**Small radio-controlled robot: two rowing legs, two free wheels**

**Who and why**
- An exhibition fitter is equipping one science centre's demonstration table. Visitors steer small robots that row themselves along with two servo-driven legs and roll on two free wheels.
- The movement should be open to view.
- Volume: 10 a year.

**Performance**
- At least 15 mm/s on a smooth, level table, steering both ways.
- A returning foot clears the table by at least 8 mm in mid-swing, because cards and cables lie about.
- 30 minutes of walking per charge, then an overnight recharge.

**Size and mass**
- Parked with legs down, it fits a storage bay 130 mm long, 100 mm wide and 95 mm high.
- At most 200 g. It carries no payload.

**Handling**
- Survives a 10 cm drop onto its wheels.
- A visitor may press a foot against the table with 8 N, or pull it outward with 4.2 N. Nothing may break.
- Dry indoor use at room temperature.

**Must fit the site**
- The hand controllers use IM920 radios at 920 MHz. The robot takes the same module: 39.5 x 29.5 mm, a 2 x 10-way socket at 1.27 mm pitch, and one M2 screw 33 mm from that connector.
- The charging rack has 5 V USB Micro-B leads.

**Service**
- The fitter loads control programs on site without dismantling anything.
- Any drive can be changed with hand tools, without breaking a glued joint.

**Maker**
- A small prototype shop with machining, sheet-metal work, woodworking, printing, laser cutting and electronics assembly. Moulders, casters, platers and catalogue suppliers are within reach.

**Design reasoning**

## What the table and the visitors ask

I plan for 197 g, which is 1.9 N. A 10 cm drop then brings 0.19 J. If each tyre yields about 2.4 mm, the peak is 80 N a wheel.

A foot must also take 8 N from below and 4.2 N outward. The servo's size settles most of the layout, so I pick it first: a 9 g SG90 digital with 0.18 N m at stall and 600 deg/s. A third of stall, 0.06 N m, can be held continuously.

## Rowing and steering

The free wheels stop the robot from sliding sideways. If a foot moved purely fore and aft, the robot could only roll straight. Each leg's shaft therefore points 60° outward from forward, which gives the stroke a sideways part.

- The sole is 42.7 mm below the shaft. A swing of ±25° gives a chord of 2 x 42.7 x sin 25° = 36 mm: 31 mm along the robot and 18 mm across.
- The foot stands about 82 mm ahead of the axle, so one stroke turns the robot by 18/82 rad, about 12.6°. The other foot turns it back. Unequal strokes steer.
- The turn takes back about 7 mm of each stroke, which leaves 24 mm. At 1.25 s a stroke that is about 20 mm/s.
- The pack hangs behind the axle, so the feet carry only about a seventh of the weight, 0.27 N. At 0.8 friction a foot can push with 0.22 N before it slips. I estimate the wheels' drag at 0.08 N.

The price is a path that weaves.

## Main choices

| Question | Chosen | Alternative | Why it loses |
|---|---|---|---|
| Lifting the leg | Crank and link to a hinged arm | Servo shaft as the arm's hinge | 0.18/0.082 = 2.2 N at the foot against 8 N, and every knock enters the servo's plastic bearing |
| Arm hinge | On the wheel axle | Separate pin ahead of the wheel | One more bearing to fit, and a shorter arm that tilts the foot more |
| Frame | Flat 2 mm acrylic, tabbed and cemented | Printed nylon shell | Workable, but about half as stiff for the same thickness |
| Cells | Three AA NiMH, about 78 g | Three 5/4 AAA NiMH, 45 g | 0.83 Ah / 1.6 A = 31 min, so the 30 min would be missed once the pack had lost 4% |

A single lithium cell would be lighter. I don't want one charging unattended overnight in a public building.

## The lift linkage

Crank and link are both servo horns, 14.5 mm between centres. The link meets the arm 53.5 mm from the axle. With the crank level and the link nearly plumb:

- Link force at stall: 0.18/0.0145 = 12.4 N.
- Foot force: 12.4 x 53.5/82 = 8 N.
- Need: the feet carry an estimated 0.27 N, or about 0.006 N m at the crank. The servo can hold 0.06 N m.

Raising the crank by 30° lifts the link bolt about 7 mm and the foot about 11 mm.

A wire staple joins the horns. At the arm, the link turns on a flanged brass bush. The bush's spigot is 0.1 mm longer than the beam is thick, so the bolt clamps brass and not acrylic.

The crank may travel from -60° to +37°. At -68° the linkage goes over centre, and at +40° the arm meets the servo. Only the control program keeps it inside these limits.

## Arm and leg

An 8 N press bends the beam most just behind the link bolt, where it is 5 mm deep: 209 N mm / 8.3 mm³ = 25 MPa. Acrylic breaks near 70 MPa.

The outward pull of 4.2 N is taken by a flat rib under the beam, which widens from 4.5 mm to 6 mm toward the pivot. A cheek on each side of the beam makes the bearing 6 mm long.

The leg hangs on one servo shaft. A standard horn is bonded into a window in the leg, so the moulded spline carries the torque. A doubler covers the horn, and one M2 screw holds the leg.

Walking needs about 0.27 N x 0.8 friction x 0.043 m = 0.009 N m here, against 0.06 N m.

## Axle and body width

One stainless axle, 81.3 mm long, passes through both walls. Its 6 mm middle forms shoulders between them. Each 4.46 mm journal carries an arm and then a wheel, which a screw retains.

In the drop, 80 N acts 11.5 mm from the middle of the wall: 920 N mm / 8.7 mm³ = 106 MPa, against a yield above 200 MPa. The wall sees 80/(4.5 x 2) = 8.9 MPa. The pack presses the lower end of its holder with about 64 N: 470 N mm / 28 mm³ = 17 MPa, where printed nylon breaks near 45 MPa.

The lift servos set the body width. Each must slide in 11.6 mm to free its shaft from the wall. Two cases of 17.5 mm, that travel and two walls come to 50.6 mm, so the body is 51 mm wide.

## Pieces, materials and processes

| Pieces | Material | Process | What it asks of the shape |
|---|---|---|---|
| Deck, walls, arm pieces, legs, doublers, feet | Acrylic, 2 mm | Laser cutting; arm pivots reamed | Flat outlines, with tabs that locate the joints |
| Wheels, battery holder | PA12 | Nylon powder printing; wheel bores reamed | Dished webs and clips need no mould |
| Axle | Stainless 303 | Turning | Round steps, M3 in both ends |
| Link bushes | Brass C360 | Turning | One stepped profile |
| Radio spacer | Acetal | Turning | 6.4 mm long, to match the mated radio plug |
| Staples | Phosphor bronze | Wire bending | Second leg closed in place |
| Control board | FR4, 1 mm | Etched and hand-soldered | Plugs hang below it |

At ten robots a year, none of these pays for a mould or die.

Bought parts include the servos with their horns, radio, welded pack, O-ring tyres, TPU foot pads, shims, inserts, screws and connectors.

## Power and leads

The 3.6 V pack feeds a 5 V, 3 A step-up converter. Four stalled servos draw 4 x 0.7 = 2.8 A. Logic and radio run on 3 V. A resettable fuse trips on a short circuit, and a slide switch cuts all drives.

That fuse holds 3 A. One jammed servo with three walking takes about (0.7 + 3 x 0.25) x 5 / (0.9 x 3.6) = 2.2 A from the pack, so it would go on heating with 3.5 W and could burn a visitor's fingers. Each servo's supply therefore has its own electronic cut-out on the control board, which works whatever control program is loaded. It opens when the servo draws more than 0.4 A for 1 s, and stays open until the next start. The fuse stays behind the cut-outs for a short circuit.

- In that second a jam brings 3.5 J, which warms a 9 g servo by less than 1 K on average.
- The longest normal move, half a turn at 600 deg/s, takes 0.3 s.
- The cut-out has at most 0.2 ohm and takes 0.7 x 0.2 = 0.14 V. That leaves 4.86 V, and the servo needs 4.8 V. The converter's tolerance and the leads may use up those 0.06 V, so measure at a stalled servo and set the converter higher if need be.

Before release, test that it opens soon enough and still passes normal starts. Just under 0.4 A, a held servo heats with 2 W and trips nothing: measure its case too, and lower the limit if it gets too hot to touch. A foot held down for longer than a second goes limp until the robot is started again.

The leg leads arch back and drop through a slot at the front of the deck. The lift leads stay inside the body. The servo and battery plugs hang through a window under the board. The programming socket opens at the left edge, clear of the radio. The charging socket faces down into the open belly.

## Assembly and service

1. Bolt the battery tray to the rear wall. Cement the box around the axle, whose shoulders prevent later fitting.
2. Put in the lift servos from below and screw them on.
3. Build the arms on the bench. Slide on shims, arms and wheels.
4. Fit the cranks, staples and legs, then clip in the pack.
5. Plug in the leads above the deck, then screw down the board and the radio.

For either servo, take off the radio, lift the board to unplug the leads and take off the wheel, whose tyre also covers one lift-servo screw. Then draw the arm, link and crank outward together; the crank slips off its spline. A lift servo now comes out below. A leg servo has no room to slide back while its arm is in place, so it is changed on the bench, with its leg off.

## Check against the brief

| Target | Verdict |
|---|---|
| Movement open to view | Met: cranks, links and legs work outside the body |
| 15 mm/s, steering both ways | To be tested; about 20 mm/s worked without slip |
| 8 mm foot clearance | Met: 11 mm in mid-swing |
| 30 min walking | To be tested; 1.9 Ah / 1.6 A = 71 min when new, and still 36 min once the pack has lost half |
| Overnight recharge | To be tested; 0.25 A falling to 0.07 A. 30 min of walking take 0.8 Ah, which needs about 1.1 Ah of charge. In 14 h 0.07 A brings only 0.98 Ah, so the average must reach 0.08 A |
| 130 x 100 x 95 mm parked | Met: 115 x 86 x 83 mm, with aerial and wheel screws |
| 200 g | To be tested by weighing; estimate 197 g, with only 3 g to spare, from which the board's chips and the glue must still come. If they need more, turning the axle to 4.5 mm between its shoulders saves about 4 g |
| 10 cm drop | To be tested; the axle's 106 MPa assumes that a 3.5 mm tyre yields 2.4 mm. It may bend from about 150 N a wheel, so first measure the tyre under load |
| Foot pressed or pulled | To be tested; about 25 MPa in the arm |
| Radio and charging lead | Met: 2 x 10 pins at 1.27 mm, M2 screw 33 mm away, 5 V Micro-B; the robot is picked up to plug in the lead from below |
| Programming without dismantling | Met: the socket opens at the left edge |
| Dry indoor use | Met: no seals needed, and acrylic stays firm to about 80 °C |
| Drive change | Met; the wheel and arm come off first, and the new servo's lead is cut and crimped to length |

I accept these weak spots, except the missing crank stop:

- Acrylic is brittle. I estimate that the arm breaks at about 13 N sideways, three times the brief's pull. The slanted swing drive slips only at about 8.4 N straight outward.
- Near -60° the lift linkage approaches dead centre. The foot could then resist almost 30 N before the servo slips, and that would break the arm. Walking stays above -10°, but another program might not. This stays open: the crank needs a stop, which isn't in the model yet.
- The pins run dry in plain holes.
- The leg has no second bearing.
- The servo plugs are not keyed.
- The bonded axle cannot be replaced.

design.py (build123d, millimetres) builds the pieces and their assembly, and ends with product, the parts list, where each made piece names the folder of its shop programs. Its other words: bodies: what moves as one, the first standing still; joins: how the copies of a body hold; joints: a tree, each at 0 in the pose drawn; loops: pins that close a linkage; rolls: how it runs on the floor; cables: drawn only; order: each copy with the way it comes from, and how far; show: about six seconds of the product at work; along: threaded on before the wire is fixed; yearly: how many are made in a year; spec: the ratings, loads, sizes and flows of such a product; drives: what moves each axis. Part 1 of 2:

FILE: design.py
"""A radio-controlled robot that rows itself along on two servo legs and two free wheels.

The nose points to -x and the left side is -y. The frame is 2 mm white acrylic, tabbed and cemented.
"""

from math import acos, atan2, cos, hypot, radians, sin, tan

from build123d import *


LEFT, RIGHT = -1, 1
SIDES = (LEFT, RIGHT)

# Sheet and holes
SHEET = 2  # cast sheet, picked to within 0.1
TAB_PLAY = 0.3
M2, M2_5, M3, ST2_2 = 2, 2.5, 3, 2.2
M2_CLEAR, M2_5_CLEAR, ST2_2_CLEAR = 2.2, 2.7, 2.4
M2_PITCH, M2_5_PITCH, M3_PITCH = 0.4, 0.45, 0.5
GLUE_PLAY = 0.1  # metal and nylon are bonded to the acrylic with two-part methacrylate, cold and without pressure
WASHER_D, WASHER_T = 6, 0.5  # ISO 7089 M2.5
INSERT_D, INSERT_WAIST = 3.5, (3, 0.6)  # knurled brass insert M2.5, as long as the sheet is thick; the adhesive keys into its waist

# Body
BODY_W = 51  # a lift servo slides in until its spline is clear of the wall, and then drops out past the other
INNER_W = BODY_W - 2 * SHEET
NOSE_X, WALL_X, TAIL_X = -58, -57, 6
DECK_TOP = 49
DECK_UNDER = DECK_TOP - SHEET
DECK_CORNER = 2.5
DECK_TABS = ((NOSE_X, -53.5), (-19, -15), (2, TAIL_X))
WALL_BOTTOM, WALL_CORNER = 22, 4
FRONT_WALL_H, FRONT_TAB = 11.5, 5.5
REAR_BOTTOM, REAR_TAB, REAR_TAB_Z = 30, 6, 35
BACKREST_W, BACKREST_TOP, BACKREST_CORNER = 36, 69, 3
SLOT_X, LEAD_SLOT, PLUG_SLOT = -55.2, (1.7, 19), (3.1, 8.6)
DECK_WINDOWS, DECK_WINDOW_X = ((34.8, 36), (46, 22)), 0.8  # for the plugs and pins under the board

# SG90 servo: z is the output's axis, z = 0 the ears' top face
SERVO_L, SERVO_W = 22.6, 12.2
SERVO_AXIS = 6
SERVO_MID = SERVO_AXIS - SERVO_L / 2
SERVO_TOP, SERVO_BOTTOM, SERVO_SEAM = 4.2, -17.5, -12.5
EARS_L, EAR_T, EAR_PITCH, EAR_PILOT, EAR_SLIT = 32.3, 2.5, 27.8, 1.8, 1
COLLAR_D, COLLAR_TOP, GEAR_CAP_D, GEAR_CAP_X = 11.6, 8.2, 5.6, -6.5
SPLINE_D, SPLINE_ROOT, SPLINE_TEETH, SPLINE_TOP = 4.8, 4.3, 21, 11.3
OUTPUT_FOOT, OUTPUT_THREAD = 5, 5.5
DIMPLE_X, DIMPLE_D, DIMPLE_DEPTH = -12.2, 1.6, 0.3
CASE_SCREW_D, CASE_SCREW_H, CASE_SCREW_IN = 2, 0.6, 1.6
CASE_SCREWS = [(SERVO_MID + i * (SERVO_L / 2 - CASE_SCREW_IN), j * (SERVO_W / 2 - CASE_SCREW_IN), SERVO_BOTTOM) for i in (-1, 1) for j in (-1, 1)]
LEAD_Z, WIRE_D, WIRE_PITCH = -12.5, 1.1, 1.15
SERVO_WINDOW = (23.3, 12.7)  # takes any 9 g case up to 23 x 12.4
SERVO_TORQUE, SERVO_SPEED = 0.18, 600

# Servo horns, used as crank and link and let into the legs
HORN_HUB_D, HORN_H, HORN_T = 7, 4, 1.5
HORN_SEAT = 8.6
HORN_TOP = HORN_SEAT + HORN_H
SOCKET_DEPTH, SOCKET_GRIP = SPLINE_TOP - HORN_SEAT, 0.04  # the socket is a tight push fit on the SG90 spline
HORN_REACH, HORN_ROOT_W, HORN_TIP_W = 14.5, 5.8, 3.8
HORN_HOLE, HORN_HOLES, HORN_HOLE_PITCH = 1, 6, 2
HORN_BORE, HORN_RECESS_D, HORN_RECESS = 2.6, 4.7, 0.5
CRANK_STUB = 4.3
LINK_BORE, LINK_FIT = 4, 0.15
LINK_GAP = 0.2
STAPLE_D, STAPLE_LEG, STAPLE_R, STAPLE_LIFT = 0.8, 5.8, 1, 0.75
STAPLE_SPAN = 2 * HORN_T + LINK_GAP + 2 * STAPLE_LIFT
STAPLE_TAIL = STAPLE_LEG - STAPLE_R + radians(90) * STAPLE_R
STAPLE_TURN = 8

# Lift joint
LIFT_X, LIFT_Z = -41.3, 40.6
LIFT_DOWN, LIFT_UP = -60, 37  # from a level crank: at -68 the linkage would go over centre, at 40 the arm would meet the servo

# Wheel and axle: the wheel's z = 0 is the tyre's middle plane
TYRE_BORE, TYRE_CORD = 47, 3.5  # a P46 O-ring, stretched 3% by the rim
AXLE_Z = TYRE_BORE / 2 + TYRE_CORD
TRACK = 72
RIM_D, RIM_W, RIM_IN_D = TYRE_BORE + 0.1, 5, 43
LUGS, LUG_D, LUG_W, LUG_T = 9, 49, 7, 0.9
HUB_FACE, HUB_DISC_D, WEB = 4.5, 24, 2
HUB_D, LOBE_D, LOBE_BACK = 9, 5.4, -1
SPOKES, SPOKE_W, WINDOW_D, WINDOW_CORNER = 3, 7.4, 39.4, 1.8
HOLE_CIRCLE_R, LARGE_HOLE, SMALL_HOLE = 7.2, 2.7, 2.1
WHEEL_TURN = 63
PIVOT_D, RUNNING_FIT, END_PLAY = 4.5, 0.04, 0.15  # the play is at each thrust face
AXLE_D, LEAD_IN = 6, 0.3
JOURNAL_D = PIVOT_D - RUNNING_FIT
AXLE_L = TRACK + 2 * (HUB_FACE + END_PLAY)
SHIM_D, SHIM_BORE, SHIM_T = 10, 5, 0.5  # DIN 988, picked to suit the sheets' thickness
WHEEL_SCREW_L, AXLE_TAP, AXLE_DRILL = 5, 5.8, 6.6

# Arm: measured from its pivot, which is the axle
ARM_IN = BODY_W / 2 + SHIM_T + END_PLAY + SHEET
ARM_Y, ARM_OUT = ARM_IN + SHEET / 2, ARM_IN + SHEET
ARM_DROP = {LEFT: 2, RIGHT: 1}
BEAM_BOTTOM, BEAM_TOP = -3, 2
BOSS_L, BOSS_TOP, BOSS_CORNER = 10, 6, 1.5
BOSS_THROAT, TOE_X, TOE_TOP = 0.8, -14, -1
RAMP_FOOT_X, RAMP_HEAD_X, KNEE_TOP = -49, -59.5, 11
BOLT_X, BOLT_Z = -53.5, 1
KINK_X, KINK = -63, 30
FINGER_OUT, FINGER_BACK = 1, 1.4
FINGER_H = (KNEE_TOP - BEAM_BOTTOM) / 3
RIB_W, RIB_ROOT_W, RIB_ROOT_X = 4.5, 3 * SHEET, -6
RIB_TAB, BEAM_TABS_X, PLATE_TAB_X = 4, (-10.5, -58), -12  # the tabs stand where their slots weaken the rib least
TOWER_X, TOWER_W, TOWER_TOP, TOWER_CORNER, TOWER_ROOT = -15.5, 18.5, 30, 5, 3
LEG_AXIS_Z = 18.7
PLATE_END = TOWER_X - TOWER_W / 2
HUB_BACK = ARM_OUT + SHEET + END_PLAY - TRACK / 2  # the wheel's hub keeps the arm on

# Link bush: z = 0 is the beam's outer face
BUSH_L, BUSH_STEP = HORN_H + 2 * LINK_GAP, SOCKET_DEPTH
BUSH_HEAD_D, BUSH_NECK_D, BUSH_CHAMFER = SPLINE_D - LINK_FIT, LINK_BORE - LINK_FIT, 0.2
FLANGE_D, FLANGE_T = 6.5, 0.5
SPIGOT_D, SPIGOT_L = 3.5, SHEET + 0.1  # longer than the beam is thick, so that the bolt clamps only brass

# Leg: measured from the servo's shaft
LEG_W, LEG_TOP, LEG_NOSE_R, LEG_HEEL_R = 10, 11, 7.5, 2
LEG_KNEE, LEG_L, ANKLE_W, ANKLE_TAB = 26, 38.7, 6.5, 4
DOUBLER_W, DOUBLER_L = 7.5, 15
FOOT_D, PAD_D, PAD_H = 9.5, 9, 2
FOOT_X = (LEG_W - ANKLE_W) / 2
LEG_SWING, LEG_RANGE = 3, 90

# Control board: measured from its middle, z = 0 is its underside
BOARD_X = -22.8
BOARD_L, BOARD_W, BOARD_T, BOARD_CORNER = 49, 37, 1, 3
BOARD_HOLES = [(x, y) for x in (-21.5, 21.5) for y in (-14.7, 14.7)]
PIN_PITCH, PIN, PIN_HOLE, PIN_OUT, PIN_TAIL = 2.54, 0.64, 1, 6, 2
LIFT_HEADER_X, LEG_HEADER_X, HEADER_Y = 2.7, 13.9, 16.4
SERVO_HEADERS = [(x, side * HEADER_Y) for x in (LIFT_HEADER_X, LEG_HEADER_X) for side in SIDES]
ICSP_AT, ICSP_PINS = (-10.25, -7), 6
ICSP_GAP, ICSP_DEPTH, ICSP_MOUTH = 1.5, 8.5, 1.1
BUTTON_AT, BUTTON, PLUNGER = (-21.9, -8.4), (3.2, 4.2, 1.7), (2.2, 2.8, 0.8)
PLUG_L, PLUG_W, PLUG_H = 7.8, 2.6, 14
POWER_AT, POWER_PITCH, POWER_HOLE = (21.3, 7), 2.5, 1.2
POWER_L, POWER_W, POWER_H, POWER_WALL, POWER_FLOOR = 5.9, 3.5, 9.9, 0.45, 3  # Molex Nano-Fit
POWER_PEG_X, POWER_PEG_HOLE, POWER_MATED = -1.34, 1.3, 15
LATCH_X, LATCH_W = -4.6, 5.2
SWITCH_AT, SWITCH_PITCH, SWITCH_HOLE = (-10, HEADER_Y), 2.5, 0.9  # at the board's right edge
SWITCH_L, SWITCH_W, SWITCH_H, LEVER, SWITCH_TRAVEL = 8.5, 3.5, 3.7, (2, 4, 1.5), 2
CHARGE_AT, CHARGE_SHELL, CHARGE_MOUTH = (5, -4.8), (7.5, 2.45, 6), (6.9, 1.85, 3.5)  # USB Micro-B, upright under the board
CHARGE_PINS, CHARGE_HOLE = [(0.65 * k, 0.5 if k % 2 else -0.5) for k in range(-2, 3)], 0.44
CHARGE_Y, CHARGE_LEG_X, CHARGE_LEG_HOLE = -0.28, 3.575, 1.35

# IM920 radio: measured from its middle, z = 0 is its underside
RADIO_L, RADIO_W, RADIO_T = 39.5, 29.5, 1
RADIO_GAP, SPACER_D = 6.4, 4
RADIO_SCREW_X, RADIO_NOTCH_X, RADIO_NOTCH, RADIO_NOTCH_IN = -18.7, 14.8, 2.4, 1
RADIO_EYES, RADIO_EYE_D, RADIO_PEG_Y, RADIO_PEG_D = ((-15.8, -12.1), (10.3, 12.7)), 1.2, 7, 0.9
SHIELD_X, SHIELD_L, SHIELD_W, SHIELD_H = -3, 25.5, 27, 2
RADIO_PLUG_X, RADIO_PINS, RADIO_PITCH, RADIO_PIN = 14.3, 10, 1.27, 0.4
RADIO_PLUG_W, RADIO_BAR_H, RADIO_SOCKET_H, RADIO_PIN_OUT = 3.4, 2, 4.4, 3
AERIAL_D = 1.2
AERIAL = [(-18, 12, 0), (-17.5, 12, 2.2), (-14.5, 12, 3.6), (-7, 11.5, 6.8), (3.3, 9.8, 13), (11.5, 3.5, 19.5), (15.5, -6, 23.2), (18, -19, 26)]

# Battery holder for a 3.6 V pack of three AA cells: x is along the cells, z = 0 its floor's underside
HOLDER_Z = 54.4
HOLDER_L, HOLDER_W, HOLDER_H, HOLDER_CORNER = 56.5, 46.8, 16.7, 6
HOLDER_END, HOLDER_FLOOR, HOLDER_SIDE_H, HOLDER_GUSSET = 2.4, 2, 6.3, 2.5
CLIP_X, CLIP_L, CLIP_H = -2, 15, 14
NAIL_GRIP_R, NAIL_GRIP_IN, NAIL_GRIP_DEPTH = 8.5, 3.7, 1.2
NAIL_RIB = (0.8, 6, 1)
PANEL_X, PANEL_L, PANEL_W, PANEL_DEPTH = 20, 9, 29, 0.8
PIP_X, PIP = 25.5, (1.6, 2.5, 0.7)
HOLDER_HOLES = (11, -14)
CELL_D, CELL_L, CELL_PITCH, PACK_VOLTS = 14.5, 50.5, 14.8, 3.6
WRAP_X, WRAP_L, WRAP_T, WRAP_EDGE = -2.5, 37, 0.1, 1
CLIP_CATCH = 0.5
PACK_H = CELL_D + 2 * WRAP_T
CELL_Z = HOLDER_FLOOR + PACK_H / 2
CELLS = ((-CELL_PITCH, 1), (0, -1), (CELL_PITCH, 1))
STRAP_W, STRAP_T = 4, 0.2
BATTERY_LEAD_Y, BATTERY_LEAD_Z, BATTERY_WIRE, LEAD_NOTCH = CELL_PITCH / 2, HOLDER_FLOOR + 1.5, 1.3, 18  # the wire is AWG 22

UP = (Align.CENTER, Align.CENTER, Align.MIN)
DOWN = (Align.CENTER, Align.CENTER, Align.MAX)


# ---------------------------------------------------------------- sketch helpers

def patch(x0, x1, y0, y1, mode=Mode.ADD):
    """A rectangle between two corners, in the open sketch."""
    with Locations(((x0 + x1) / 2, (y0 + y1) / 2)):
        Rectangle(abs(x1 - x0), abs(y1 - y0), mode=mode)


def corners(sketch, *points):
    """The sketch's corners at these points."""
    return [sketch.vertices().sort_by_distance((*p, 0))[0] for p in points]


def spline_points(play=0.0):
    """The SG90 output spline: 21 teeth, 4.8 across."""
    radii = (SPLINE_D / 2 + play, SPLINE_ROOT / 2 + play)
    step = radians(180 / SPLINE_TEETH)
    return [(radii[k % 2] * cos(k * step), radii[k % 2] * sin(k * step)) for k in range(2 * SPLINE_TEETH)]


def horn_outline():
    """An SG90 horn's hub and arm, which points along x."""
    with BuildSketch() as outline:
        Circle(HORN_HUB_D / 2)
        Polygon((0, -HORN_ROOT_W / 2), (HORN_REACH, -HORN_TIP_W / 2), (HORN_REACH, HORN_TIP_W / 2), (0, HORN_ROOT_W / 2), align=None)
        with Locations((HORN_REACH, 0)):
            Circle(HORN_TIP_W / 2)
    return outline.sketch


def servo_cutout():
    """Window and ear holes for an SG90, about the case's middle."""
    with BuildSketch() as cutout:
        Rectangle(*SERVO_WINDOW)
        with GridLocations(EAR_PITCH, 0, 2, 1):
            Circle(ST2_2_CLEAR / 2)
    return cutout.sketch


# ---------------------------------------------------------------- body

def make_deck():
    with BuildPart() as deck:
        with BuildSketch() as plan:
            patch(NOSE_X, TAIL_X, -INNER_W / 2, INNER_W / 2)
            for x0, x1 in DECK_TABS:
                patch(x0, x1, -BODY_W / 2, BODY_W / 2)
            fillet(plan.vertices().group_by(Axis.X)[0], DECK_CORNER)
            patch(TAIL_X - SHEET, TAIL_X, -(BACKREST_W + TAB_PLAY) / 2, (BACKREST_W + TAB_PLAY) / 2, Mode.SUBTRACT)
            for length, width in (LEAD_SLOT, PLUG_SLOT):  # a plug goes through the wide part, its lead stays in the narrow one
                patch(SLOT_X, SLOT_X + length, -width / 2, width / 2, Mode.SUBTRACT)
            with Locations((BOARD_X, 0)):
                with Locations(*BOARD_HOLES):
                    Circle((INSERT_D + GLUE_PLAY) / 2, mode=Mode.SUBTRACT)
                with Locations((DECK_WINDOW_X, 0)):
                    for size in DECK_WINDOWS:
                        RectangleRounded(*size, 1, mode=Mode.SUBTRACT)
        extrude(amount=SHEET / 2, both=True)
    return deck.part


def make_side_wall():
    front_tab_z = DECK_UNDER - FRONT_WALL_H / 2
    with BuildPart() as wall:
        with BuildSketch() as side:
            patch(WALL_X, TAIL_X, WALL_BOTTOM, DECK_TOP)
            fillet(side.vertices().group_by(Axis.Y)[0], WALL_CORNER)
            for x0, x1 in DECK_TABS:
                patch(x0 - TAB_PLAY / 2, x1 + TAB_PLAY / 2, DECK_UNDER, DECK_TOP, Mode.SUBTRACT)
            with Locations((WALL_X + SHEET / 2, front_tab_z)):
                Rectangle(SHEET, FRONT_TAB + TAB_PLAY, mode=Mode.SUBTRACT)
            with Locations((TAIL_X - SHEET / 2, REAR_TAB_Z)):
                Rectangle(SHEET, REAR_TAB + TAB_PLAY, mode=Mode.SUBTRACT)
            with Locations((LIFT_X - SERVO_MID, LIFT_Z)):
                add(servo_cutout(), mode=Mode.SUBTRACT)
            with Locations((0, AXLE_Z)):
                Circle((PIVOT_D + GLUE_PLAY) / 2, mode=Mode.SUBTRACT)
        extrude(amount=SHEET / 2, both=True)
    return wall.part


def make_front_wall():
    with BuildPart() as wall:
        with BuildSketch():
            Rectangle(INNER_W, FRONT_WALL_H)
            Rectangle(BODY_W, FRONT_TAB)
        extrude(amount=SHEET / 2, both=True)
    return wall.part


def make_rear_wall():
    upper, lower = (HOLDER_Z + x for x in HOLDER_HOLES)
    with BuildPart() as wall:
        with BuildSketch() as face:
            patch(-INNER_W / 2, INNER_W / 2, REAR_BOTTOM, DECK_UNDER)
            patch(-BACKREST_W / 2, BACKREST_W / 2, DECK_UNDER, BACKREST_TOP)
            fillet(face.vertices().group_by(Axis.Y)[-1], BACKREST_CORNER)
            with Locations((0, REAR_TAB_Z)):
                Rectangle(BODY_W, REAR_TAB)
            with Locations((0, upper)):
                Circle((INSERT_D + GLUE_PLAY) / 2, mode=Mode.SUBTRACT)
            with Locations((0, lower)):
                Circle(M2_5_CLEAR / 2, mode=Mode.SUBTRACT)
        extrude(amount=SHEET / 2, both=True)
    return wall.part


# ---------------------------------------------------------------- arm

def make_arm_beam():
    boss_bottom, root = BEAM_BOTTOM - SHEET, KINK_X + FINGER_BACK
    with BuildPart() as beam:
        with BuildSketch() as side:
            Polygon((root, BEAM_BOTTOM), (0, BEAM_BOTTOM), (0, BEAM_TOP), (RAMP_FOOT_X, BEAM_TOP), (RAMP_HEAD_X, KNEE_TOP), (root, KNEE_TOP), align=None)
            patch(-BOSS_L / 2, BOSS_L / 2, boss_bottom, BOSS_TOP)
            fillet(corners(side, (-BOSS_L / 2, BOSS_TOP), (BOSS_L / 2, BOSS_TOP), (BOSS_L / 2, boss_bottom), (-BOSS_L / 2, BEAM_TOP), (RAMP_FOOT_X, BEAM_TOP), (RAMP_HEAD_X, KNEE_TOP)), BOSS_CORNER)
            fillet(corners(side, (-BOSS_L / 2, BEAM_BOTTOM)), BOSS_THROAT)
            patch(KINK_X - FINGER_OUT, root, BEAM_BOTTOM + FINGER_H, KNEE_TOP - FINGER_H)  # the middle finger
            for x in BEAM_TABS_X:
                patch(x - RIB_TAB / 2, x + RIB_TAB / 2, boss_bottom, BEAM_BOTTOM)
            Circle(PIVOT_D / 2, mode=Mode.SUBTRACT)  # reamed
            with Locations((BOLT_X, BOLT_Z)):
                Circle((SPIGOT_D + GLUE_PLAY) / 2, mode=Mode.SUBTRACT)
        extrude(amount=SHEET / 2, both=True)
    return beam.part


def make_arm_boss():
    """One is cemented to each side of the beam, with the axle as the jig. They lengthen its bearing, and their toes stand on the rib."""
    front, back, bottom = -BOSS_L / 2, BOSS_L / 2, BEAM_BOTTOM - SHEET
    with BuildPart() as boss:
        with BuildSketch() as side:
            Polygon((TOE_X, BEAM_BOTTOM), (front, BEAM_BOTTOM), (front, bottom), (back, bottom), (back, BOSS_TOP), (front, BOSS_TOP), (TOE_X, TOE_TOP), align=None)
            fillet(corners(side, (back, bottom), (back, BOSS_TOP), (front, BOSS_TOP), (TOE_X, TOE_TOP)), BOSS_CORNER)
            fillet(corners(side, (front, BEAM_BOTTOM)), BOSS_THROAT)
            Circle(PIVOT_D / 2, mode=Mode.SUBTRACT)  # reamed
        extrude(amount=SHEET / 2, both=True)
    return boss.part


def make_servo_plate():
    """x = 0 is the kink, where its fingers lock into the beam."""
    rear = TOWER_X + TOWER_W / 2
    with BuildPart() as plate:
        with BuildSketch() as side:
            patch(PLATE_END, FINGER_OUT, BEAM_BOTTOM, KNEE_TOP)
            patch(PLATE_END, rear, KNEE_TOP, TOWER_TOP)
            fillet(side.vertices().group_by(Axis.Y)[-1], TOWER_CORNER)
            fillet(corners(side, (rear, KNEE_TOP)), TOWER_ROOT)
            patch(-FINGER_BACK, FINGER_OUT, BEAM_BOTTOM + FINGER_H - TAB_PLAY / 2, KNEE_TOP - FINGER_H + TAB_PLAY / 2, Mode.SUBTRACT)
            patch(PLATE_TAB_X - RIB_TAB / 2, PLATE_TAB_X + RIB_TAB / 2, BEAM_BOTTOM - SHEET, BEAM_BOTTOM)
            with Locations(Location((TOWER_X, LEG_AXIS_Z + SERVO_MID), 90)):
                add(servo_cutout(), mode=Mode.SUBTRACT)
        extrude(amount=SHEET / 2, both=True)
    return plate.part


def make_arm_rib():
    """Drawn for the right arm; the left one is the same piece turned over."""
    kink = Location((KINK_X, 0), KINK)
    mitre = RIB_W / 2 * tan(radians(KINK / 2))
    left, right = ([(RIB_ROOT_X, side * RIB_ROOT_W / 2), (KINK_X - side * mitre, side * RIB_W / 2), tuple(point(kink, PLATE_END, side * RIB_W / 2))[:2]] for side in SIDES)
    with BuildPart() as rib:
        with BuildSketch():
            Polygon(*right, *reversed(left), align=None)  # it widens toward the pivot, as the sideways moment grows
            with Locations(*[Pos(x, 0) for x in BEAM_TABS_X], kink * Pos(PLATE_TAB_X, 0)):
                Rectangle(RIB_TAB + TAB_PLAY, SHEET + TAB_PLAY, mode=Mode.SUBTRACT)
        extrude(amount=SHEET / 2, both=True)
    return rib.part


def make_link_bush():
    """Its spigot and flange are bonded to the beam; the link turns on it, kept on by the link bolt's nut."""
    with BuildPart() as bush:
        Cylinder(SPIGOT_D / 2, SPIGOT_L, align=DOWN)
        Cylinder(FLANGE_D / 2, FLANGE_T, align=UP)
        Cylinder(BUSH_HEAD_D / 2, BUSH_STEP, align=UP)
        Cylinder(BUSH_NECK_D / 2, BUSH_L, align=UP)
        chamfer(bush.edges().filter_by(GeomType.CIRCLE).group_by(Axis.Z)[-1], BUSH_CHAMFER)
        Hole(HORN_BORE / 2)
    return bush.part


def make_staple(closed=True):
    """It goes through both horns with its inner leg straight, and that leg is then bent over."""
    inner = [(0, 0), (STAPLE_LEG, 0)] if closed else [(0, STAPLE_R - STAPLE_TAIL)]
    with BuildPart() as staple:
        with BuildLine(Plane.XZ) as wire:
            FilletPolyline((STAPLE_LEG, STAPLE_SPAN), (0, STAPLE_SPAN), *inner, radius=STAPLE_R)
        with BuildSketch(Plane.YZ.offset(STAPLE_LEG)):
            with Locations((0, STAPLE_SPAN)):
                Circle(STAPLE_D / 2)
        sweep(path=wire.line)
    return staple.part


# ---------------------------------------------------------------- leg

def make_leg():
    """x points to the tail and y up."""
    heel, toe = LEG_W / 2, -LEG_W / 2
    with BuildPart() as leg:
        with BuildSketch() as side:
            Polygon((heel, -LEG_L), (heel, LEG_TOP), (toe, LEG_TOP), (toe, -LEG_KNEE), (heel - ANKLE_W, -LEG_L), align=None)
            fillet(corners(side, (toe, LEG_TOP)), LEG_NOSE_R)
            fillet(corners(side, (heel, LEG_TOP)), LEG_HEEL_R)
            patch(FOOT_X - ANKLE_TAB / 2, FOOT_X + ANKLE_TAB / 2, -LEG_L - SHEET, -LEG_L)
            add(offset(horn_outline(), GLUE_PLAY / 2, mode=Mode.PRIVATE), rotation=-90, mode=Mode.SUBTRACT)  # the horn lies in it, under the doubler
        extrude(amount=SHEET / 2, both=True)
    return leg.part


def make_leg_doubler():
    with BuildPart() as doubler:
        with BuildSketch():
            with Locations((0, -DOUBLER_L / 2)):
                SlotCenterToCenter(DOUBLER_L, DOUBLER_W, rotation=90)
            Circle(M2_CLEAR / 2, mode=Mode.SUBTRACT)
        extrude(amount=SHEET / 2, both=True)
    return doubler.part


def make_foot():
    with BuildPart() as foot:
        with BuildSketch():
            Circle(FOOT_D / 2)
            Rectangle(ANKLE_TAB + TAB_PLAY, SHEET + TAB_PLAY, mode=Mode.SUBTRACT)
        extrude(amount=SHEET / 2, both=True)
    return foot.part


# ---------------------------------------------------------------- wheel

def make_wheel():
    """z points outward. Ten robots a year don't pay for a mould, so it is sintered."""
    face, back = RIM_W / 2, -RIM_W / 2
    with BuildPart() as wheel:
        with BuildSketch(Plane.XZ):  # dished web and rim
            Polygon((0, HUB_FACE - WEB), (HUB_DISC_D / 2, HUB_FACE - WEB), (RIM_IN_D / 2, face - WEB), (RIM_IN_D / 2, back), (RIM_D / 2, back),
                    (RIM_D / 2, face), (RIM_IN_D / 2, face), (HUB_DISC_D / 2, HUB_FACE), (0, HUB_FACE), align=None)
        revolve(axis=Axis.Z)
        with BuildSketch(Plane.XY.offset(HUB_BACK)):
            Circle(HUB_D / 2)
        extrude(amount=HUB_FACE - HUB_BACK)
        with BuildSketch(Plane.XY.offset(LOBE_BACK)):
            with PolarLocations(HOLE_CIRCLE_R / 2, SPOKES):
                SlotCenterToCenter(HOLE_CIRCLE_R, LOBE_D)
        extrude(amount=HUB_FACE - LOBE_BACK)
        for z, start in ((face - LUG_T, 180 / LUGS), (back, 0)):  # staggered lugs keep the tyre on
            with BuildSketch(Plane.XY.offset(z)):
                with PolarLocations(RIM_D / 2, LUGS, start):
                    Rectangle(LUG_D - RIM_IN_D, LUG_W)
                Circle(LUG_D / 2, mode=Mode.INTERSECT)
                Circle((RIM_D + RIM_IN_D) / 4, mode=Mode.SUBTRACT)
            extrude(amount=LUG_T)
        with BuildSketch() as windows:
            Circle(WINDOW_D / 2)
            Circle(HUB_DISC_D / 2, mode=Mode.SUBTRACT)
            with PolarLocations(WINDOW_D / 2, SPOKES):
                Rectangle(WINDOW_D, SPOKE_W, mode=Mode.SUBTRACT)
            fillet(windows.vertices(), WINDOW_CORNER)
            with PolarLocations(HOLE_CIRCLE_R, SPOKES):
                Circle(LARGE_HOLE / 2)
            with PolarLocations(HOLE_CIRCLE_R, SPOKES, 180 / SPOKES):
                Circle(SMALL_HOLE / 2)
        extrude(amount=RIM_W, both=True, mode=Mode.SUBTRACT)
        with Locations(Plane.XY.offset(HUB_BACK).reverse()):
            CounterSinkHole(PIVOT_D / 2, PIVOT_D / 2 + LEAD_IN, counter_sink_angle=90)  # reamed
    return wheel.part


def make_axle():
    """One rod through both side walls, bonded in them against its shoulders. An arm and a wheel turn on each end."""
    tap_r = (M3 - M3_PITCH) / 2
    with BuildPart() as rod:
        Cylinder(JOURNAL_D / 2, AXLE_L / 2, align=UP)
        chamfer(rod.edges().group_by(Axis.Z)[-1], LEAD_IN)
        Cylinder(AXLE_D / 2, INNER_W / 2, align=UP)
        with Locations((0, 0, AXLE_L / 2)):
            Hole(M3 / 2, AXLE_TAP)
            Hole(tap_r, AXLE_DRILL)
        with Locations((0, 0, AXLE_L / 2 - AXLE_DRILL)):
            Cone(0, tap_r, tap_r / tan(radians(59)), align=DOWN, mode=Mode.SUBTRACT)
        mirror(about=Plane.XY)
    return rod.part


# ---------------------------------------------------------------- electronics that are made

def make_control_board():
    """The bare board, with the holes for its screws, headers, sockets and switch."""
    with BuildPart() as board:
        with BuildSketch():
            RectangleRounded(BOARD_L, BOARD_W, BOARD_CORNER)
            with Locations(*BOARD_HOLES):
                Circle(M2_5_CLEAR / 2, mode=Mode.SUBTRACT)
            with Locations((RADIO_SCREW_X, 0)):
                Circle(M2_CLEAR / 2, mode=Mode.SUBTRACT)
            with Locations(*SERVO_HEADERS):
                with GridLocations(PIN_PITCH, 0, 3, 1):
                    Circle(PIN_HOLE / 2, mode=Mode.SUBTRACT)
            with Locations(ICSP_AT):
                with GridLocations(PIN_PITCH, 0, ICSP_PINS, 1):
                    Circle(PIN_HOLE / 2, mode=Mode.SUBTRACT)
            with Locations(POWER_AT):
                with GridLocations(0, POWER_PITCH, 1, 2):
                    Circle(POWER_HOLE / 2, mode=Mode.SUBTRACT)
                with Locations((POWER_PEG_X, 0)):
                    Circle(POWER_PEG_HOLE / 2, mode=Mode.SUBTRACT)
            with Locations(SWITCH_AT):
                with GridLocations(SWITCH_PITCH, 0, 3, 1):
                    Circle(SWITCH_HOLE / 2, mode=Mode.SUBTRACT)
            with Locations(CHARGE_AT):
                with Locations(*CHARGE_PINS):
                    Circle(CHARGE_HOLE / 2, mode=Mode.SUBTRACT)
                with Locations(*[(end * CHARGE_LEG_X, CHARGE_Y) for end in (-1, 1)]):
                    Circle(CHARGE_LEG_HOLE / 2, mode=Mode.SUBTRACT)
        extrude(amount=BOARD_T)
    return board.part


def make_radio_spacer():
    with BuildPart() as spacer:
        Cylinder(SPACER_D / 2, RADIO_GAP, align=UP)
        Hole(M2 / 2)  # tapped through
    return spacer.part


# ---------------------------------------------------------------- bought: servo

def make_servo_case():
    with BuildPart() as case:
        with BuildSketch(Plane.XY.offset(SERVO_BOTTOM)):
            with Locations((SERVO_MID, 0)):
                RectangleRounded(SERVO_L, SERVO_W, 0.6)
        extrude(amount=SERVO_TOP - SERVO_BOTTOM)
        for z in (SERVO_SEAM, -EAR_T - 0.25):  # seams of bottom cover, middle case and gear cap
            with BuildSketch(Plane.XY.offset(z)):
                with Locations((SERVO_MID, 0)):
                    Rectangle(SERVO_L + 1, SERVO_W + 1)
                    Rectangle(SERVO_L - 0.4, SERVO_W - 0.4, mode=Mode.SUBTRACT)
            extrude(amount=0.25, mode=Mode.SUBTRACT)
        with BuildSketch():
            with Locations((SERVO_MID, 0)):
                RectangleRounded(EARS_L, SERVO_W, 0.6)
                with GridLocations(EAR_PITCH, 0, 2, 1):
                    Circle(EAR_PILOT / 2, mode=Mode.SUBTRACT)
                with GridLocations(EARS_L, 0, 2, 1):
                    Rectangle(EARS_L - EAR_PITCH, EAR_SLIT, mode=Mode.SUBTRACT)
        extrude(amount=-EAR_T)
        with BuildSketch(Plane.XY.offset(SERVO_TOP)):
            Circle(COLLAR_D / 2)
            with Locations((GEAR_CAP_X / 2, 0)):
                SlotCenterToCenter(-GEAR_CAP_X, GEAR_CAP_D)
        extrude(amount=COLLAR_TOP - SERVO_TOP)
        fillet(case.edges().group_by(Axis.Z)[-1], 0.4)
        with Locations((0, 0, COLLAR_TOP)):
            Hole(SPLINE_D / 2 + 0.05, COLLAR_TOP - OUTPUT_FOOT)
        with Locations((DIMPLE_X, 0, SERVO_TOP), (GEAR_CAP_X, 0, COLLAR_TOP)):  # over the motor's pinion and the gears' pin
            Hole(DIMPLE_D / 2, DIMPLE_DEPTH)
        with Locations(*CASE_SCREWS):
            Cylinder(CASE_SCREW_D / 2 + 0.1, CASE_SCREW_H, align=UP, mode=Mode.SUBTRACT)
        with Locations((SERVO_AXIS, 0, LEAD_Z)):  # where the lead comes out
            Box(2, 3 * WIRE_PITCH + 0.4, WIRE_D + 0.4, mode=Mode.SUBTRACT)
    return case.part


def make_case_screws():
    """The heads of the four screws that hold a servo's case together."""
    with BuildPart() as heads:
        with Locations(*CASE_SCREWS):
            Cylinder(CASE_SCREW_D / 2, CASE_SCREW_H, align=UP)
            Box(1.3, 0.3, CASE_SCREW_H, mode=Mode.SUBTRACT)
            Box(0.3, 1.3, CASE_SCREW_H, mode=Mode.SUBTRACT)
    return heads.part


def make_servo_output():
    with BuildPart() as output:
        with Locations((0, 0, OUTPUT_FOOT)):
            Cylinder(SPLINE_D / 2, HORN_SEAT - OUTPUT_FOOT, align=UP)
        with BuildSketch(Plane.XY.offset(HORN_SEAT)):
            Polygon(*spline_points(-0.01), align=None)
        extrude(amount=SOCKET_DEPTH)
        with Locations((0, 0, SPLINE_TOP)):
            Hole(M2 / 2, OUTPUT_THREAD)
    return output.part


def horn(bore, stub=0):
    """An SG90 horn: hub, one drilled arm, and what is left of a second arm."""
    outline = horn_outline()
    with BuildPart() as part:
        Cylinder(HORN_HUB_D / 2, HORN_H, align=UP)
        with BuildSketch(Plane.XY.offset(HORN_H)):
            add(outline)
            if stub:
                patch(-stub, 0, -HORN_ROOT_W / 2, HORN_ROOT_W / 2)
            with Locations(*[(HORN_REACH - k * HORN_HOLE_PITCH, 0) for k in range(HORN_HOLES)]):
                Circle(HORN_HOLE / 2, mode=Mode.SUBTRACT)
        extrude(amount=-HORN_T)
        Hole(bore / 2)
    return part.part


def splined_horn(stub):
    with BuildPart() as part:
        add(horn(HORN_BORE, stub))
        with BuildSketch():
            Polygon(*spline_points(-SOCKET_GRIP), align=None)
        extrude(amount=SOCKET_DEPTH, mode=Mode.SUBTRACT)
        with Locations((0, 0, HORN_H)):
            Hole(HORN_RECESS_D / 2, HORN_RECESS)
    return part.part


def make_crank():
    """It has no screw: its load lies across the shaft, and the link floats on its bush and puts no thrust on it."""
    return splined_horn(CRANK_STUB)


def make_leg_horn():
    return splined_horn(0)


def make_link():
    with BuildPart() as link:
        add(horn(LINK_BORE))
        Cylinder(SPLINE_D / 2, SOCKET_DEPTH, align=UP, mode=Mode.SUBTRACT)
        split(bisect_by=Plane.XY.offset(FLANGE_T))  # the hub is cut back for the bush's flange
    return link.part


# ---------------------------------------------------------------- bought: radio, connectors, switch

def make_radio_board():
    with BuildPart() as radio:
        with BuildSketch():
            Rectangle(RADIO_L, RADIO_W)
            with Locations((RADIO_SCREW_X - RADIO_NOTCH / 2, 0)):
                SlotCenterToCenter(RADIO_NOTCH, M2_CLEAR, mode=Mode.SUBTRACT)
            with Locations(*[(RADIO_NOTCH_X, side * RADIO_W / 2) for side in SIDES]):
                SlotCenterToCenter(2 * RADIO_NOTCH_IN, RADIO_NOTCH, rotation=90, mode=Mode.SUBTRACT)
            with Locations(AERIAL[0][:2]):
                Circle(AERIAL_D / 2, mode=Mode.SUBTRACT)
            with Locations(*RADIO_EYES):
                Circle(RADIO_EYE_D / 2, mode=Mode.SUBTRACT)
            with Locations(*[(RADIO_PLUG_X, side * RADIO_PEG_Y) for side in SIDES]):
                Circle(RADIO_PEG_D / 2, mode=Mode.SUBTRACT)
        extrude(amount=RADIO_T)
    return radio.part


def make_radio_shield():
    with BuildPart() as shield:
        with BuildSketch():
            with Locations((SHIELD_X, 0)):
                RectangleRounded(SHIELD_L, SHIELD_W, 0.5)
        extrude(amount=-SHIELD_H)
    return shield.part


def make_radio_socket():
    with BuildPart() as socket:
        with Locations((RADIO_PLUG_X, 0, 0)):
            Box(RADIO_PLUG_W, RADIO_PINS * RADIO_PITCH + 0.4, RADIO_SOCKET_H, align=DOWN)
        with Locations((RADIO_PLUG_X, 0, -RADIO_SOCKET_H)):
            with GridLocations(RADIO_PITCH, RADIO_PITCH, 2, RADIO_PINS):
                Box(RADIO_PIN - 0.02, RADIO_PIN - 0.02, RADIO_PIN_OUT + 0.5, align=UP, mode=Mode.SUBTRACT)
    return socket.part


def make_radio_aerial():
    with BuildPart() as aerial:
        with BuildLine() as wire:
            root = Line(AERIAL[0], Vector(AERIAL[0]) + (0, 0, RADIO_T))
            Spline(root @ 1, *AERIAL[1:], tangents=(root % 1, (Vector(AERIAL[-1]) - AERIAL[-2]).normalized()), tangent_scalars=(1, 1))
        with BuildSketch():
            with Locations(AERIAL[0][:2]):
                Circle(AERIAL_D / 2)
        sweep(path=wire.line)
    return aerial.part


def make_radio_header():
    with BuildPart() as header:
        Box(RADIO_PLUG_W, RADIO_PINS * RADIO_PITCH, RADIO_BAR_H, align=UP)
        with GridLocations(RADIO_PITCH, RADIO_PITCH, 2, RADIO_PINS):
            Box(RADIO_PIN, RADIO_PIN, RADIO_BAR_H + RADIO_PIN_OUT, align=UP)
    return header.part


def make_servo_header():
    """z = 0 lies on the board."""
    with BuildPart() as header:
        Box(3 * PIN_PITCH, PIN_PITCH, PIN_PITCH, align=UP)
        with Locations((0, 0, -PIN_TAIL)):
            with GridLocations(PIN_PITCH, 0, 3, 1):
                Box(PIN, PIN, PIN_TAIL + PIN_PITCH + PIN_OUT, align=UP)
    return header.part


def make_servo_plug():
    """JR servo plug, with the two bevels that mark its way round."""
    with BuildPart() as plug:
        Box(PLUG_L, PLUG_W, PLUG_H, align=UP)
        chamfer(plug.edges().filter_by(Axis.Z).group_by(Axis.Y)[0], 0.5)
        with GridLocations(PIN_PITCH, 0, 3, 1):
            Box(PIN - 0.02, PIN - 0.02, PIN_OUT + 0.5, align=UP, mode=Mode.SUBTRACT)
        with Locations((0, 0, PLUG_H)):
            with GridLocations(PIN_PITCH, 0, 3, 1):
                Box(1.6, 1.6, 2, align=DOWN, mode=Mode.SUBTRACT)
    return plug.part


def make_programming_socket():
    """z = 0 lies on the board; its mouths face -y."""
    front = -ICSP_GAP - ICSP_DEPTH
    with BuildPart() as socket:
        with Locations((0, front + ICSP_DEPTH / 2, 0)):
            Box(ICSP_PINS * PIN_PITCH, ICSP_DEPTH, PIN_PITCH, align=UP)
        with GridLocations(PIN_PITCH, 0, ICSP_PINS, 1):
            with Locations((0, front, PIN_PITCH / 2)):
                Box(ICSP_MOUTH, 2 * PIN_OUT, ICSP_MOUTH, mode=Mode.SUBTRACT)
            with Locations((0, 0, (PIN_PITCH + PIN) / 2)):
                Box(PIN, PIN, (PIN_PITCH + PIN) / 2 + BOARD_T + 1, align=DOWN)
                Box(PIN, ICSP_GAP, PIN, align=(Align.CENTER, Align.MAX, Align.MAX))
    return socket.part


def make_power_header():
    """Its two wells take the plug one way round, and the plug's latch hooks behind the catch."""
    with BuildPart() as header:
        Box(POWER_W, POWER_L, POWER_H, align=UP)
        with Locations((-POWER_W / 2, 0, POWER_H - 3)):
            Box(1.4, 2, 1.5, align=UP)  # catch
        with Locations((0, 0, POWER_FLOOR)):
            with GridLocations(0, POWER_PITCH, 1, 2):
                Box(POWER_W - 2 * POWER_WALL, POWER_PITCH - POWER_WALL, POWER_H, align=UP, mode=Mode.SUBTRACT)
        with Locations((0, 0, -PIN_TAIL)):
            with GridLocations(0, POWER_PITCH, 1, 2):
                Box(PIN, PIN, PIN_TAIL + POWER_H - 2, align=UP)
        with Locations((POWER_PEG_X, 0, 0)):
            Cylinder(POWER_PEG_HOLE / 2 - 0.1, BOARD_T, align=DOWN)
    return header.part


def make_power_plug():
    """In its header's coordinates."""
    with BuildPart() as plug:
        with Locations((0, 0, POWER_H)):
            Box(POWER_W, POWER_L, POWER_MATED - POWER_H, align=UP)
            with GridLocations(0, POWER_PITCH, 1, 2):
                Box(POWER_W - 2 * POWER_WALL - 0.1, POWER_PITCH - POWER_WALL - 0.1, POWER_H - POWER_FLOOR, align=DOWN)
                Box(PIN - 0.02, PIN - 0.02, POWER_H, align=DOWN, mode=Mode.SUBTRACT)
        with BuildSketch(Plane.XZ):  # latch
            patch(LATCH_X, -POWER_W / 2, POWER_H + 0.5, POWER_H + 1.5)
            patch(LATCH_X, LATCH_X + 1, POWER_H - 4, POWER_MATED)
            patch(LATCH_X, -POWER_W / 2 - 0.2, POWER_H - 4, POWER_H - 3.1)
        extrude(amount=LATCH_W / 2, both=True)
        with Locations((0, 0, POWER_MATED)):
            with GridLocations(0, POWER_PITCH, 1, 2):
                Box(1.7, 1.7, 2, align=DOWN, mode=Mode.SUBTRACT)
    return plug.part


def make_charge_socket():
    """USB Micro-B. z = 0 lies under the board, and its mouth faces down."""
    with BuildPart() as socket:
        with Locations((0, CHARGE_Y, 0)):
            Box(*CHARGE_SHELL, align=DOWN)
        with BuildSketch(Plane.XY.offset(-CHARGE_SHELL[2])) as mouth:
            with Locations((0, CHARGE_Y)):
                Rectangle(*CHARGE_MOUTH[:2])
                chamfer(mouth.vertices().group_by(Axis.Y)[-1], 0.75)
                Rectangle(5, 0.6, mode=Mode.SUBTRACT)  # tongue
        extrude(amount=CHARGE_MOUTH[2], mode=Mode.SUBTRACT)
        with Locations(*CHARGE_PINS):
            Box(0.25, 0.25, BOARD_T + 0.3, align=UP)
        with Locations(*[(end * CHARGE_LEG_X, CHARGE_Y) for end in (-1, 1)]):
            Box(0.25, 1.1, BOARD_T + 0.3, align=UP)
    return socket.part


def make_start_button():
    """z = 0 lies on the board."""
    with BuildPart() as button:
        Box(*BUTTON, align=UP)
        chamfer(button.edges().filter_by(Axis.Z), 0.3)
        with BuildSketch(Plane.XY.offset(BUTTON[2])):  # the plunger, whose 0.2 of travel is left out
            SlotOverall(PLUNGER[1], PLUNGER[0], rotation=90)
        extrude(amount=PLUNGER[2])
        fillet(button.edges().group_by(Axis.Z)[-1], 0.3)
    return button.part


def make_switch_body():
    """z = 0 lies on the board; its lever points to +y."""
    with BuildPart() as body:
        Box(SWITCH_L, SWITCH_W, SWITCH_H, align=UP)
        with Locations((0, SWITCH_W / 2, SWITCH_H / 2)):
            Box(LEVER[0] + SWITCH_TRAVEL, 2, LEVER[2] + 0.2, mode=Mode.SUBTRACT)
        with GridLocations(SWITCH_PITCH, 0, 3, 1):
            Box(0.6, 0.4, BOARD_T + 1, align=DOWN)
    return body.part


def make_switch_lever():
    with BuildPart() as lever:
        with Locations((-SWITCH_TRAVEL / 2, SWITCH_W / 2 - 0.95, SWITCH_H / 2)):
            Box(LEVER[0], LEVER[1] + 0.95, LEVER[2], align=(Align.CENTER, Align.MIN, Align.CENTER))
    return lever.part


# ---------------------------------------------------------------- battery

def make_battery_holder():
    """Sintered, like the wheels, and dyed black."""
    inner, half_pack = HOLDER_L / 2 - HOLDER_END, CELL_PITCH + PACK_H / 2
    with BuildPart() as holder:
        with BuildSketch(Plane.YZ) as section:
            Rectangle(HOLDER_W, HOLDER_H, align=(Align.CENTER, Align.MIN))
            fillet(section.vertices().group_by(Axis.Y)[-1], HOLDER_CORNER)
        extrude(amount=HOLDER_L / 2, both=True)
        with BuildSketch(Plane.YZ) as room:  # the sides are thin down to the floor, so that the clips spring over the round cells
            patch(-half_pack, half_pack, HOLDER_FLOOR, CELL_Z)
            fillet(room.vertices().group_by(Axis.Y)[0], 1)
            with Locations((0, CELL_Z)):
                SlotCenterToCenter(2 * CELL_PITCH, PACK_H)
            patch(CLIP_CATCH - half_pack, half_pack - CLIP_CATCH, CELL_Z, HOLDER_H)
        extrude(amount=inner, both=True, mode=Mode.SUBTRACT)
        with BuildSketch(Plane.XZ) as opening:  # low sides, with a clip on each
            Polygon((-inner + HOLDER_GUSSET, HOLDER_SIDE_H), (inner - HOLDER_GUSSET, HOLDER_SIDE_H), (inner, HOLDER_SIDE_H + HOLDER_GUSSET), (inner, HOLDER_H),
                    (-inner, HOLDER_H), (-inner, HOLDER_SIDE_H + HOLDER_GUSSET), align=None)
            patch(CLIP_X - CLIP_L / 2, CLIP_X + CLIP_L / 2, HOLDER_SIDE_H, CLIP_H, Mode.SUBTRACT)
            fillet(corners(opening, (CLIP_X - CLIP_L / 2, CLIP_H), (CLIP_X + CLIP_L / 2, CLIP_H)), 1)
        extrude(amount=HOLDER_W, both=True, mode=Mode.SUBTRACT)
        with Locations(Location((HOLDER_L / 2, 0, HOLDER_H - NAIL_GRIP_IN + NAIL_GRIP_R), (0, 90, 0))):
            Cylinder(NAIL_GRIP_R, 2 * NAIL_GRIP_DEPTH, mode=Mode.SUBTRACT)
        with Locations((HOLDER_L / 2 - NAIL_GRIP_DEPTH, 0, HOLDER_H)):
            Box(*NAIL_RIB, align=(Align.MIN, Align.CENTER, Align.MAX))
        with BuildSketch():  # a sunk panel in the back, above the backrest
            with Locations((PANEL_X, 0)):
                RectangleRounded(PANEL_L, PANEL_W, 1)
        extrude(amount=PANEL_DEPTH, mode=Mode.SUBTRACT)
        with Locations((PIP_X, 0, 0)):
            with GridLocations(0, CELL_PITCH, 1, len(CELLS)):
                Box(*PIP, align=DOWN)
        with Locations(*[(x, 0, HOLDER_FLOOR - 0.1) for x in HOLDER_HOLES]):
            CounterSinkHole(M2_5_CLEAR / 2, 2.8, counter_sink_angle=90)
            Cylinder(2.8, 0.2, align=UP, mode=Mode.SUBTRACT)
        with Locations((-inner, 0, HOLDER_FLOOR)):  # the pack's leads are laid into this notch
            Box(2 * HOLDER_END, LEAD_NOTCH, HOLDER_H, align=UP, mode=Mode.SUBTRACT)
    return holder.part


def make_pack_straps():
    """Welded nickel straps: at each end one joins two cells, and a tag on the third takes a lead."""
    with BuildPart() as straps:
        for end in (-1, 1):
            with BuildSketch(Plane.YZ.offset(end * CELL_L / 2)):
                with Locations((end * CELL_PITCH / 2, CELL_Z)):
                    SlotCenterToCenter(CELL_PITCH, STRAP_W)
                SlotCenterPoint((-end * (CELL_PITCH + BATTERY_LEAD_Y) / 2, (CELL_Z + BATTERY_LEAD_Z) / 2), (-end * CELL_PITCH, CELL_Z), STRAP_W / 2)
            extrude(amount=end * STRAP_T)
    return straps.part


def make_cell():
    with BuildPart() as cell:
        Cylinder(CELL_D / 2, CELL_L - 0.8, align=UP)
        chamfer(cell.edges().filter_by(GeomType.CIRCLE), 0.4)
        Cylinder(2.7, CELL_L, align=UP)
    return cell.part


def make_pack_wrap():
    """The tape that makes one pack of the three cells."""
    with BuildPart() as wrap:
        with BuildSketch(Plane.YZ):
            SlotCenterToCenter(2 * CELL_PITCH, PACK_H)
            SlotCenterToCenter(2 * CELL_PITCH, CELL_D, mode=Mode.SUBTRACT)
            patch(-HOLDER_W, HOLDER_W, -PACK_H, WRAP_EDGE, Mode.SUBTRACT)
        extrude(amount=WRAP_L / 2, both=True)
    return wrap.part


# ---------------------------------------------------------------- bought: standard parts

def cross_recess(z, size):
    with Locations((0, 0, z)):
        Box(size, size / 4, size, mode=Mode.SUBTRACT)
        Box(size / 4, size, size, mode=Mode.SUBTRACT)


def make_pan_screw(d, length):
    """ISO 7045; at 2.2 a pointed tapping screw, as comes with the servos."""
    head_d, head_h = {M2: (4, 1.6), ST2_2: (4.2, 1.8), M2_5: (5, 2.1), M3: (5.6, 2.4)}[d]
    with BuildPart() as screw:
        Cylinder(head_d / 2, head_h, align=UP)
        fillet(screw.edges().group_by(Axis.Z)[-1], 0.5 * head_h)
        point_l, point_r = (0.8 * d, 0.1 * d) if d == ST2_2 else (0.12 * d, 0.38 * d)
        Cylinder(d / 2, length - point_l, align=DOWN)
        with Locations((0, 0, -length)):
            Cone(point_r, d / 2, point_l, align=UP)
        cross_recess(head_h, d)
    return screw.part


def hex_socket(z, depth):
    with BuildSketch(Plane.XY.offset(z)) as socket:
        RegularPolygon(0.75, 6, major_radius=False)
    return extrude(socket.sketch, -depth, mode=Mode.PRIVATE)


def make_button_screw(length):
    """ISO 7380, M2.5."""
    with BuildPart() as screw:
        Cylinder(2.35, 1.4, align=UP)
        fillet(screw.edges().group_by(Axis.Z)[-1], 1.2)
        Cylinder(M2_5 / 2, length, align=DOWN)
        chamfer(screw.edges().group_by(Axis.Z)[0], 0.3)
        add(hex_socket(1.4, 1), mode=Mode.SUBTRACT)
    return screw.part


def make_countersunk_screw(length):
    """ISO 10642, M2.5."""
    with BuildPart() as screw:
        Cone(M2_5 / 2, 2.8, 1.55, align=DOWN)
        Cylinder(M2_5 / 2, length, align=DOWN)
        add(hex_socket(0, 1.1), mode=Mode.SUBTRACT)
    return screw.part


def make_lock_nut():
    """ISO 10511, M2.5, with a nylon locking ring."""
    flats, hexagon, ring = 5, 2, 0.75
    with BuildPart() as nut:
        Cylinder(0.58 * flats, hexagon, align=UP)
        chamfer(nut.edges().filter_by(GeomType.CIRCLE), 0.07 * flats)
        with BuildSketch():
            RegularPolygon(flats / 2, 6, major_radius=False)
        extrude(amount=hexagon, mode=Mode.INTERSECT)
        with Locations((0, 0, hexagon)):
            Cone(0.47 * flats, 0.4 * flats, ring, align=UP)
        Hole(M2_5 / 2)
    return nut.part


def make_washer(d, bore, thickness):
    with BuildPart() as washer:
        Cylinder(d / 2, thickness, align=UP)
        Hole(bore / 2)
    return washer.part


def make_insert():
    with BuildPart() as insert:
        Cylinder(INSERT_D / 2, SHEET, align=DOWN)
        with Locations((0, 0, -SHEET / 2)):
            Cylinder(INSERT_D / 2, INSERT_WAIST[1], mode=Mode.SUBTRACT)
            Cylinder(INSERT_WAIST[0] / 2, INSERT_WAIST[1])
        Hole(M2_5 / 2)
    return insert.part


def make_tyre():
    with BuildPart() as tyre:
        Torus((TYRE_BORE + TYRE_CORD) / 2, TYRE_CORD / 2)
    return tyre.part


def make_foot_pad():
    with BuildPart() as pad:
        Cone(0.42 * PAD_D, PAD_D / 2, PAD_H, align=DOWN)
    return pad.part


# ---------------------------------------------------------------- where things stand

def frame(origin, x_dir, z_dir):
    return Plane(origin, x_dir=x_dir, z_dir=z_dir).location

def point(place, x=0, y=0, z=0):
    return (place * Pos(x, y, z)).position


def way(place, x=0, y=0, z=0):
    return point(place, x, y, z) - place.position


UPRIGHT = Rot(90, 0, 0)  # stands a flat piece up along x
ACROSS = frame((0, 0, 0), (0, 1, 0), (1, 0, 0))  # stands it up along y
FLIPPED = Rot(180, 0, 0)
BOARD = Pos(BOARD_X, 0, DECK_TOP)
RADIO = BOARD * Pos(0, 0, BOARD_T + RADIO_GAP)
HOLDER = frame((TAIL_X, 0, HOLDER_Z), (0, 0, 1), (1, 0, 0))
HEADERS = [BOARD * Pos(*at) * FLIPPED for at in SERVO_HEADERS]
POWER = BOARD * Pos(*POWER_AT) * FLIPPED
SWITCH = BOARD * Pos(*SWITCH_AT, BOARD_T)
EAR_HOLES = (SERVO_MID + EAR_PITCH / 2, SERVO_MID - EAR_PITCH / 2)


def arm(side):
    return Location((0, 0, AXLE_Z), (0, -ARM_DROP[side], 0))


def bolt_at(side):
    return point(arm(side), BOLT_X, 0, BOLT_Z)


def crank_way(side):
    """Crank and link are equally long, so the staple is the apex of an isosceles triangle over shaft and bolt."""
    dx, dz = bolt_at(side).X - LIFT_X, bolt_at(side).Z - LIFT_Z
    angle = atan2(dz, dx) - acos(hypot(dx, dz) / (2 * HORN_REACH))
    return Vector(cos(angle), 0, sin(angle))


def pin_at(side):
    return Vector(LIFT_X, 0, LIFT_Z) + crank_way(side) * HORN_REACH


def lift_as_drawn(side):
    """How far the crank stands above its place with the foot on the floor."""
    return round(crank_way(side).get_angle(crank_way(LEFT)), 1)


def outward(side, x, y, z, x_dir=(1, 0, 0)):
    """A frame y from the middle on that side, whose z points outward."""
    return frame((x, side * y, z), x_dir, (0, side, 0))


def lift_servo(side):
    return outward(side, LIFT_X, INNER_W / 2, LIFT_Z, (-1, 0, 0))


def lift_output(side):
    return outward(side, LIFT_X, INNER_W / 2, LIFT_Z, crank_way(side))


def link_bolt(side, y):
    return outward(side, bolt_at(side).X, y, bolt_at(side).Z, pin_at(side) - bolt_at(side))


def staple_place(side):
    y = ARM_OUT + LINK_GAP + HORN_H - HORN_T - STAPLE_LIFT
    return outward(side, pin_at(side).X, y, pin_at(side).Z, -crank_way(side).rotate(Axis.Y, -STAPLE_TURN))


def axle(side, y):
    return outward(side, 0, y, AXLE_Z)


def wheel_place(side):
    return axle(side, TRACK / 2) * Rot(0, 0, WHEEL_TURN)


def kink(side):
    return arm(side) * Location((KINK_X, side * ARM_Y, 0), (0, 0, side * KINK))


def leg_servo(side):
    return kink(side) * frame((TOWER_X, -side * SHEET / 2, LEG_AXIS_Z), (0, 0, 1), (0, side, 0))


def leg_place(side, out=0):
    """The leg's flat frame, or that of a layer further out."""
    return kink(side) * Location((TOWER_X, side * (HORN_TOP - SHEET + out), LEG_AXIS_Z), (0, LEG_SWING, 0)) * UPRIGHT


def leg_output(side):
    return frame(leg_servo(side).position, way(leg_place(side), y=-1), way(leg_servo(side), z=1))


def foot_place(side):
    return leg_place(side) * Location((FOOT_X, -LEG_L - SHEET / 2, 0), (-90, 0, 0))


if __name__ == "__main__":
    side_wall, beam, boss, plate, rib = make_side_wall(), make_arm_beam(), make_arm_boss(), make_servo_plate(), make_arm_rib()
    leg, leg_horn, doubler, foot, pad = make_leg(), make_leg_horn(), make_leg_doubler(), make_foot(), make_foot_pad()
    wheel, tyre, shim, insert = make_wheel(), make_tyre(), make_washer(SHIM_D, SHIM_BORE, SHIM_T), make_insert()
    case, case_screws, output = make_servo_case(), make_case_screws(), make_servo_output()
    crank, link, staple, bush = make_crank(), make_link(), make_staple(), make_link_bush()
    servo_screw, leg_screw, board_screw, radio_screw = make_pan_screw(ST2_2, 6.5), make_pan_screw(M2, 8), make_pan_screw(M2_5, 3), make_pan_screw(M2, 4)
    wheel_screw, bolt, nut = make_pan_screw(M3, WHEEL_SCREW_L), make_button_screw(10), make_lock_nut()
    header, plug, cell = make_servo_header(), make_servo_plug(), make_cell()
    servos = [place(side) for place in (lift_servo, leg_servo) for side in SIDES]

    assembly = Compound(children=[
        Pos(0, 0, DECK_TOP - SHEET / 2) * make_deck(),  # Deck-1
        *[Pos(0, side * (BODY_W - SHEET) / 2, 0) * UPRIGHT * side_wall for side in SIDES],  # Side wall
        Pos(WALL_X + SHEET / 2, 0, DECK_UNDER - FRONT_WALL_H / 2) * ACROSS * make_front_wall(),  # Front wall-1
        Pos(TAIL_X - SHEET / 2, 0, 0) * ACROSS * make_rear_wall(),  # Rear wall-1
        *[BOARD * Pos(x, y, 0) * insert for x, y in BOARD_HOLES],  # Deck insert
        HOLDER * Pos(HOLDER_HOLES[0], 0, 0) * insert,  # Wall insert-1
        *[place * case for place in servos],  # Servo case
        *[place * case_screws for place in servos],  # Servo case screws
        *[place(side) * output for place in (lift_output, leg_output) for side in SIDES],  # Servo output
        *[place * Pos(x, 0, SHEET) * servo_screw for place in servos for x in EAR_HOLES],  # Servo screw
        *[lift_output(side) * Pos(0, 0, HORN_SEAT) * crank for side in SIDES],  # Crank
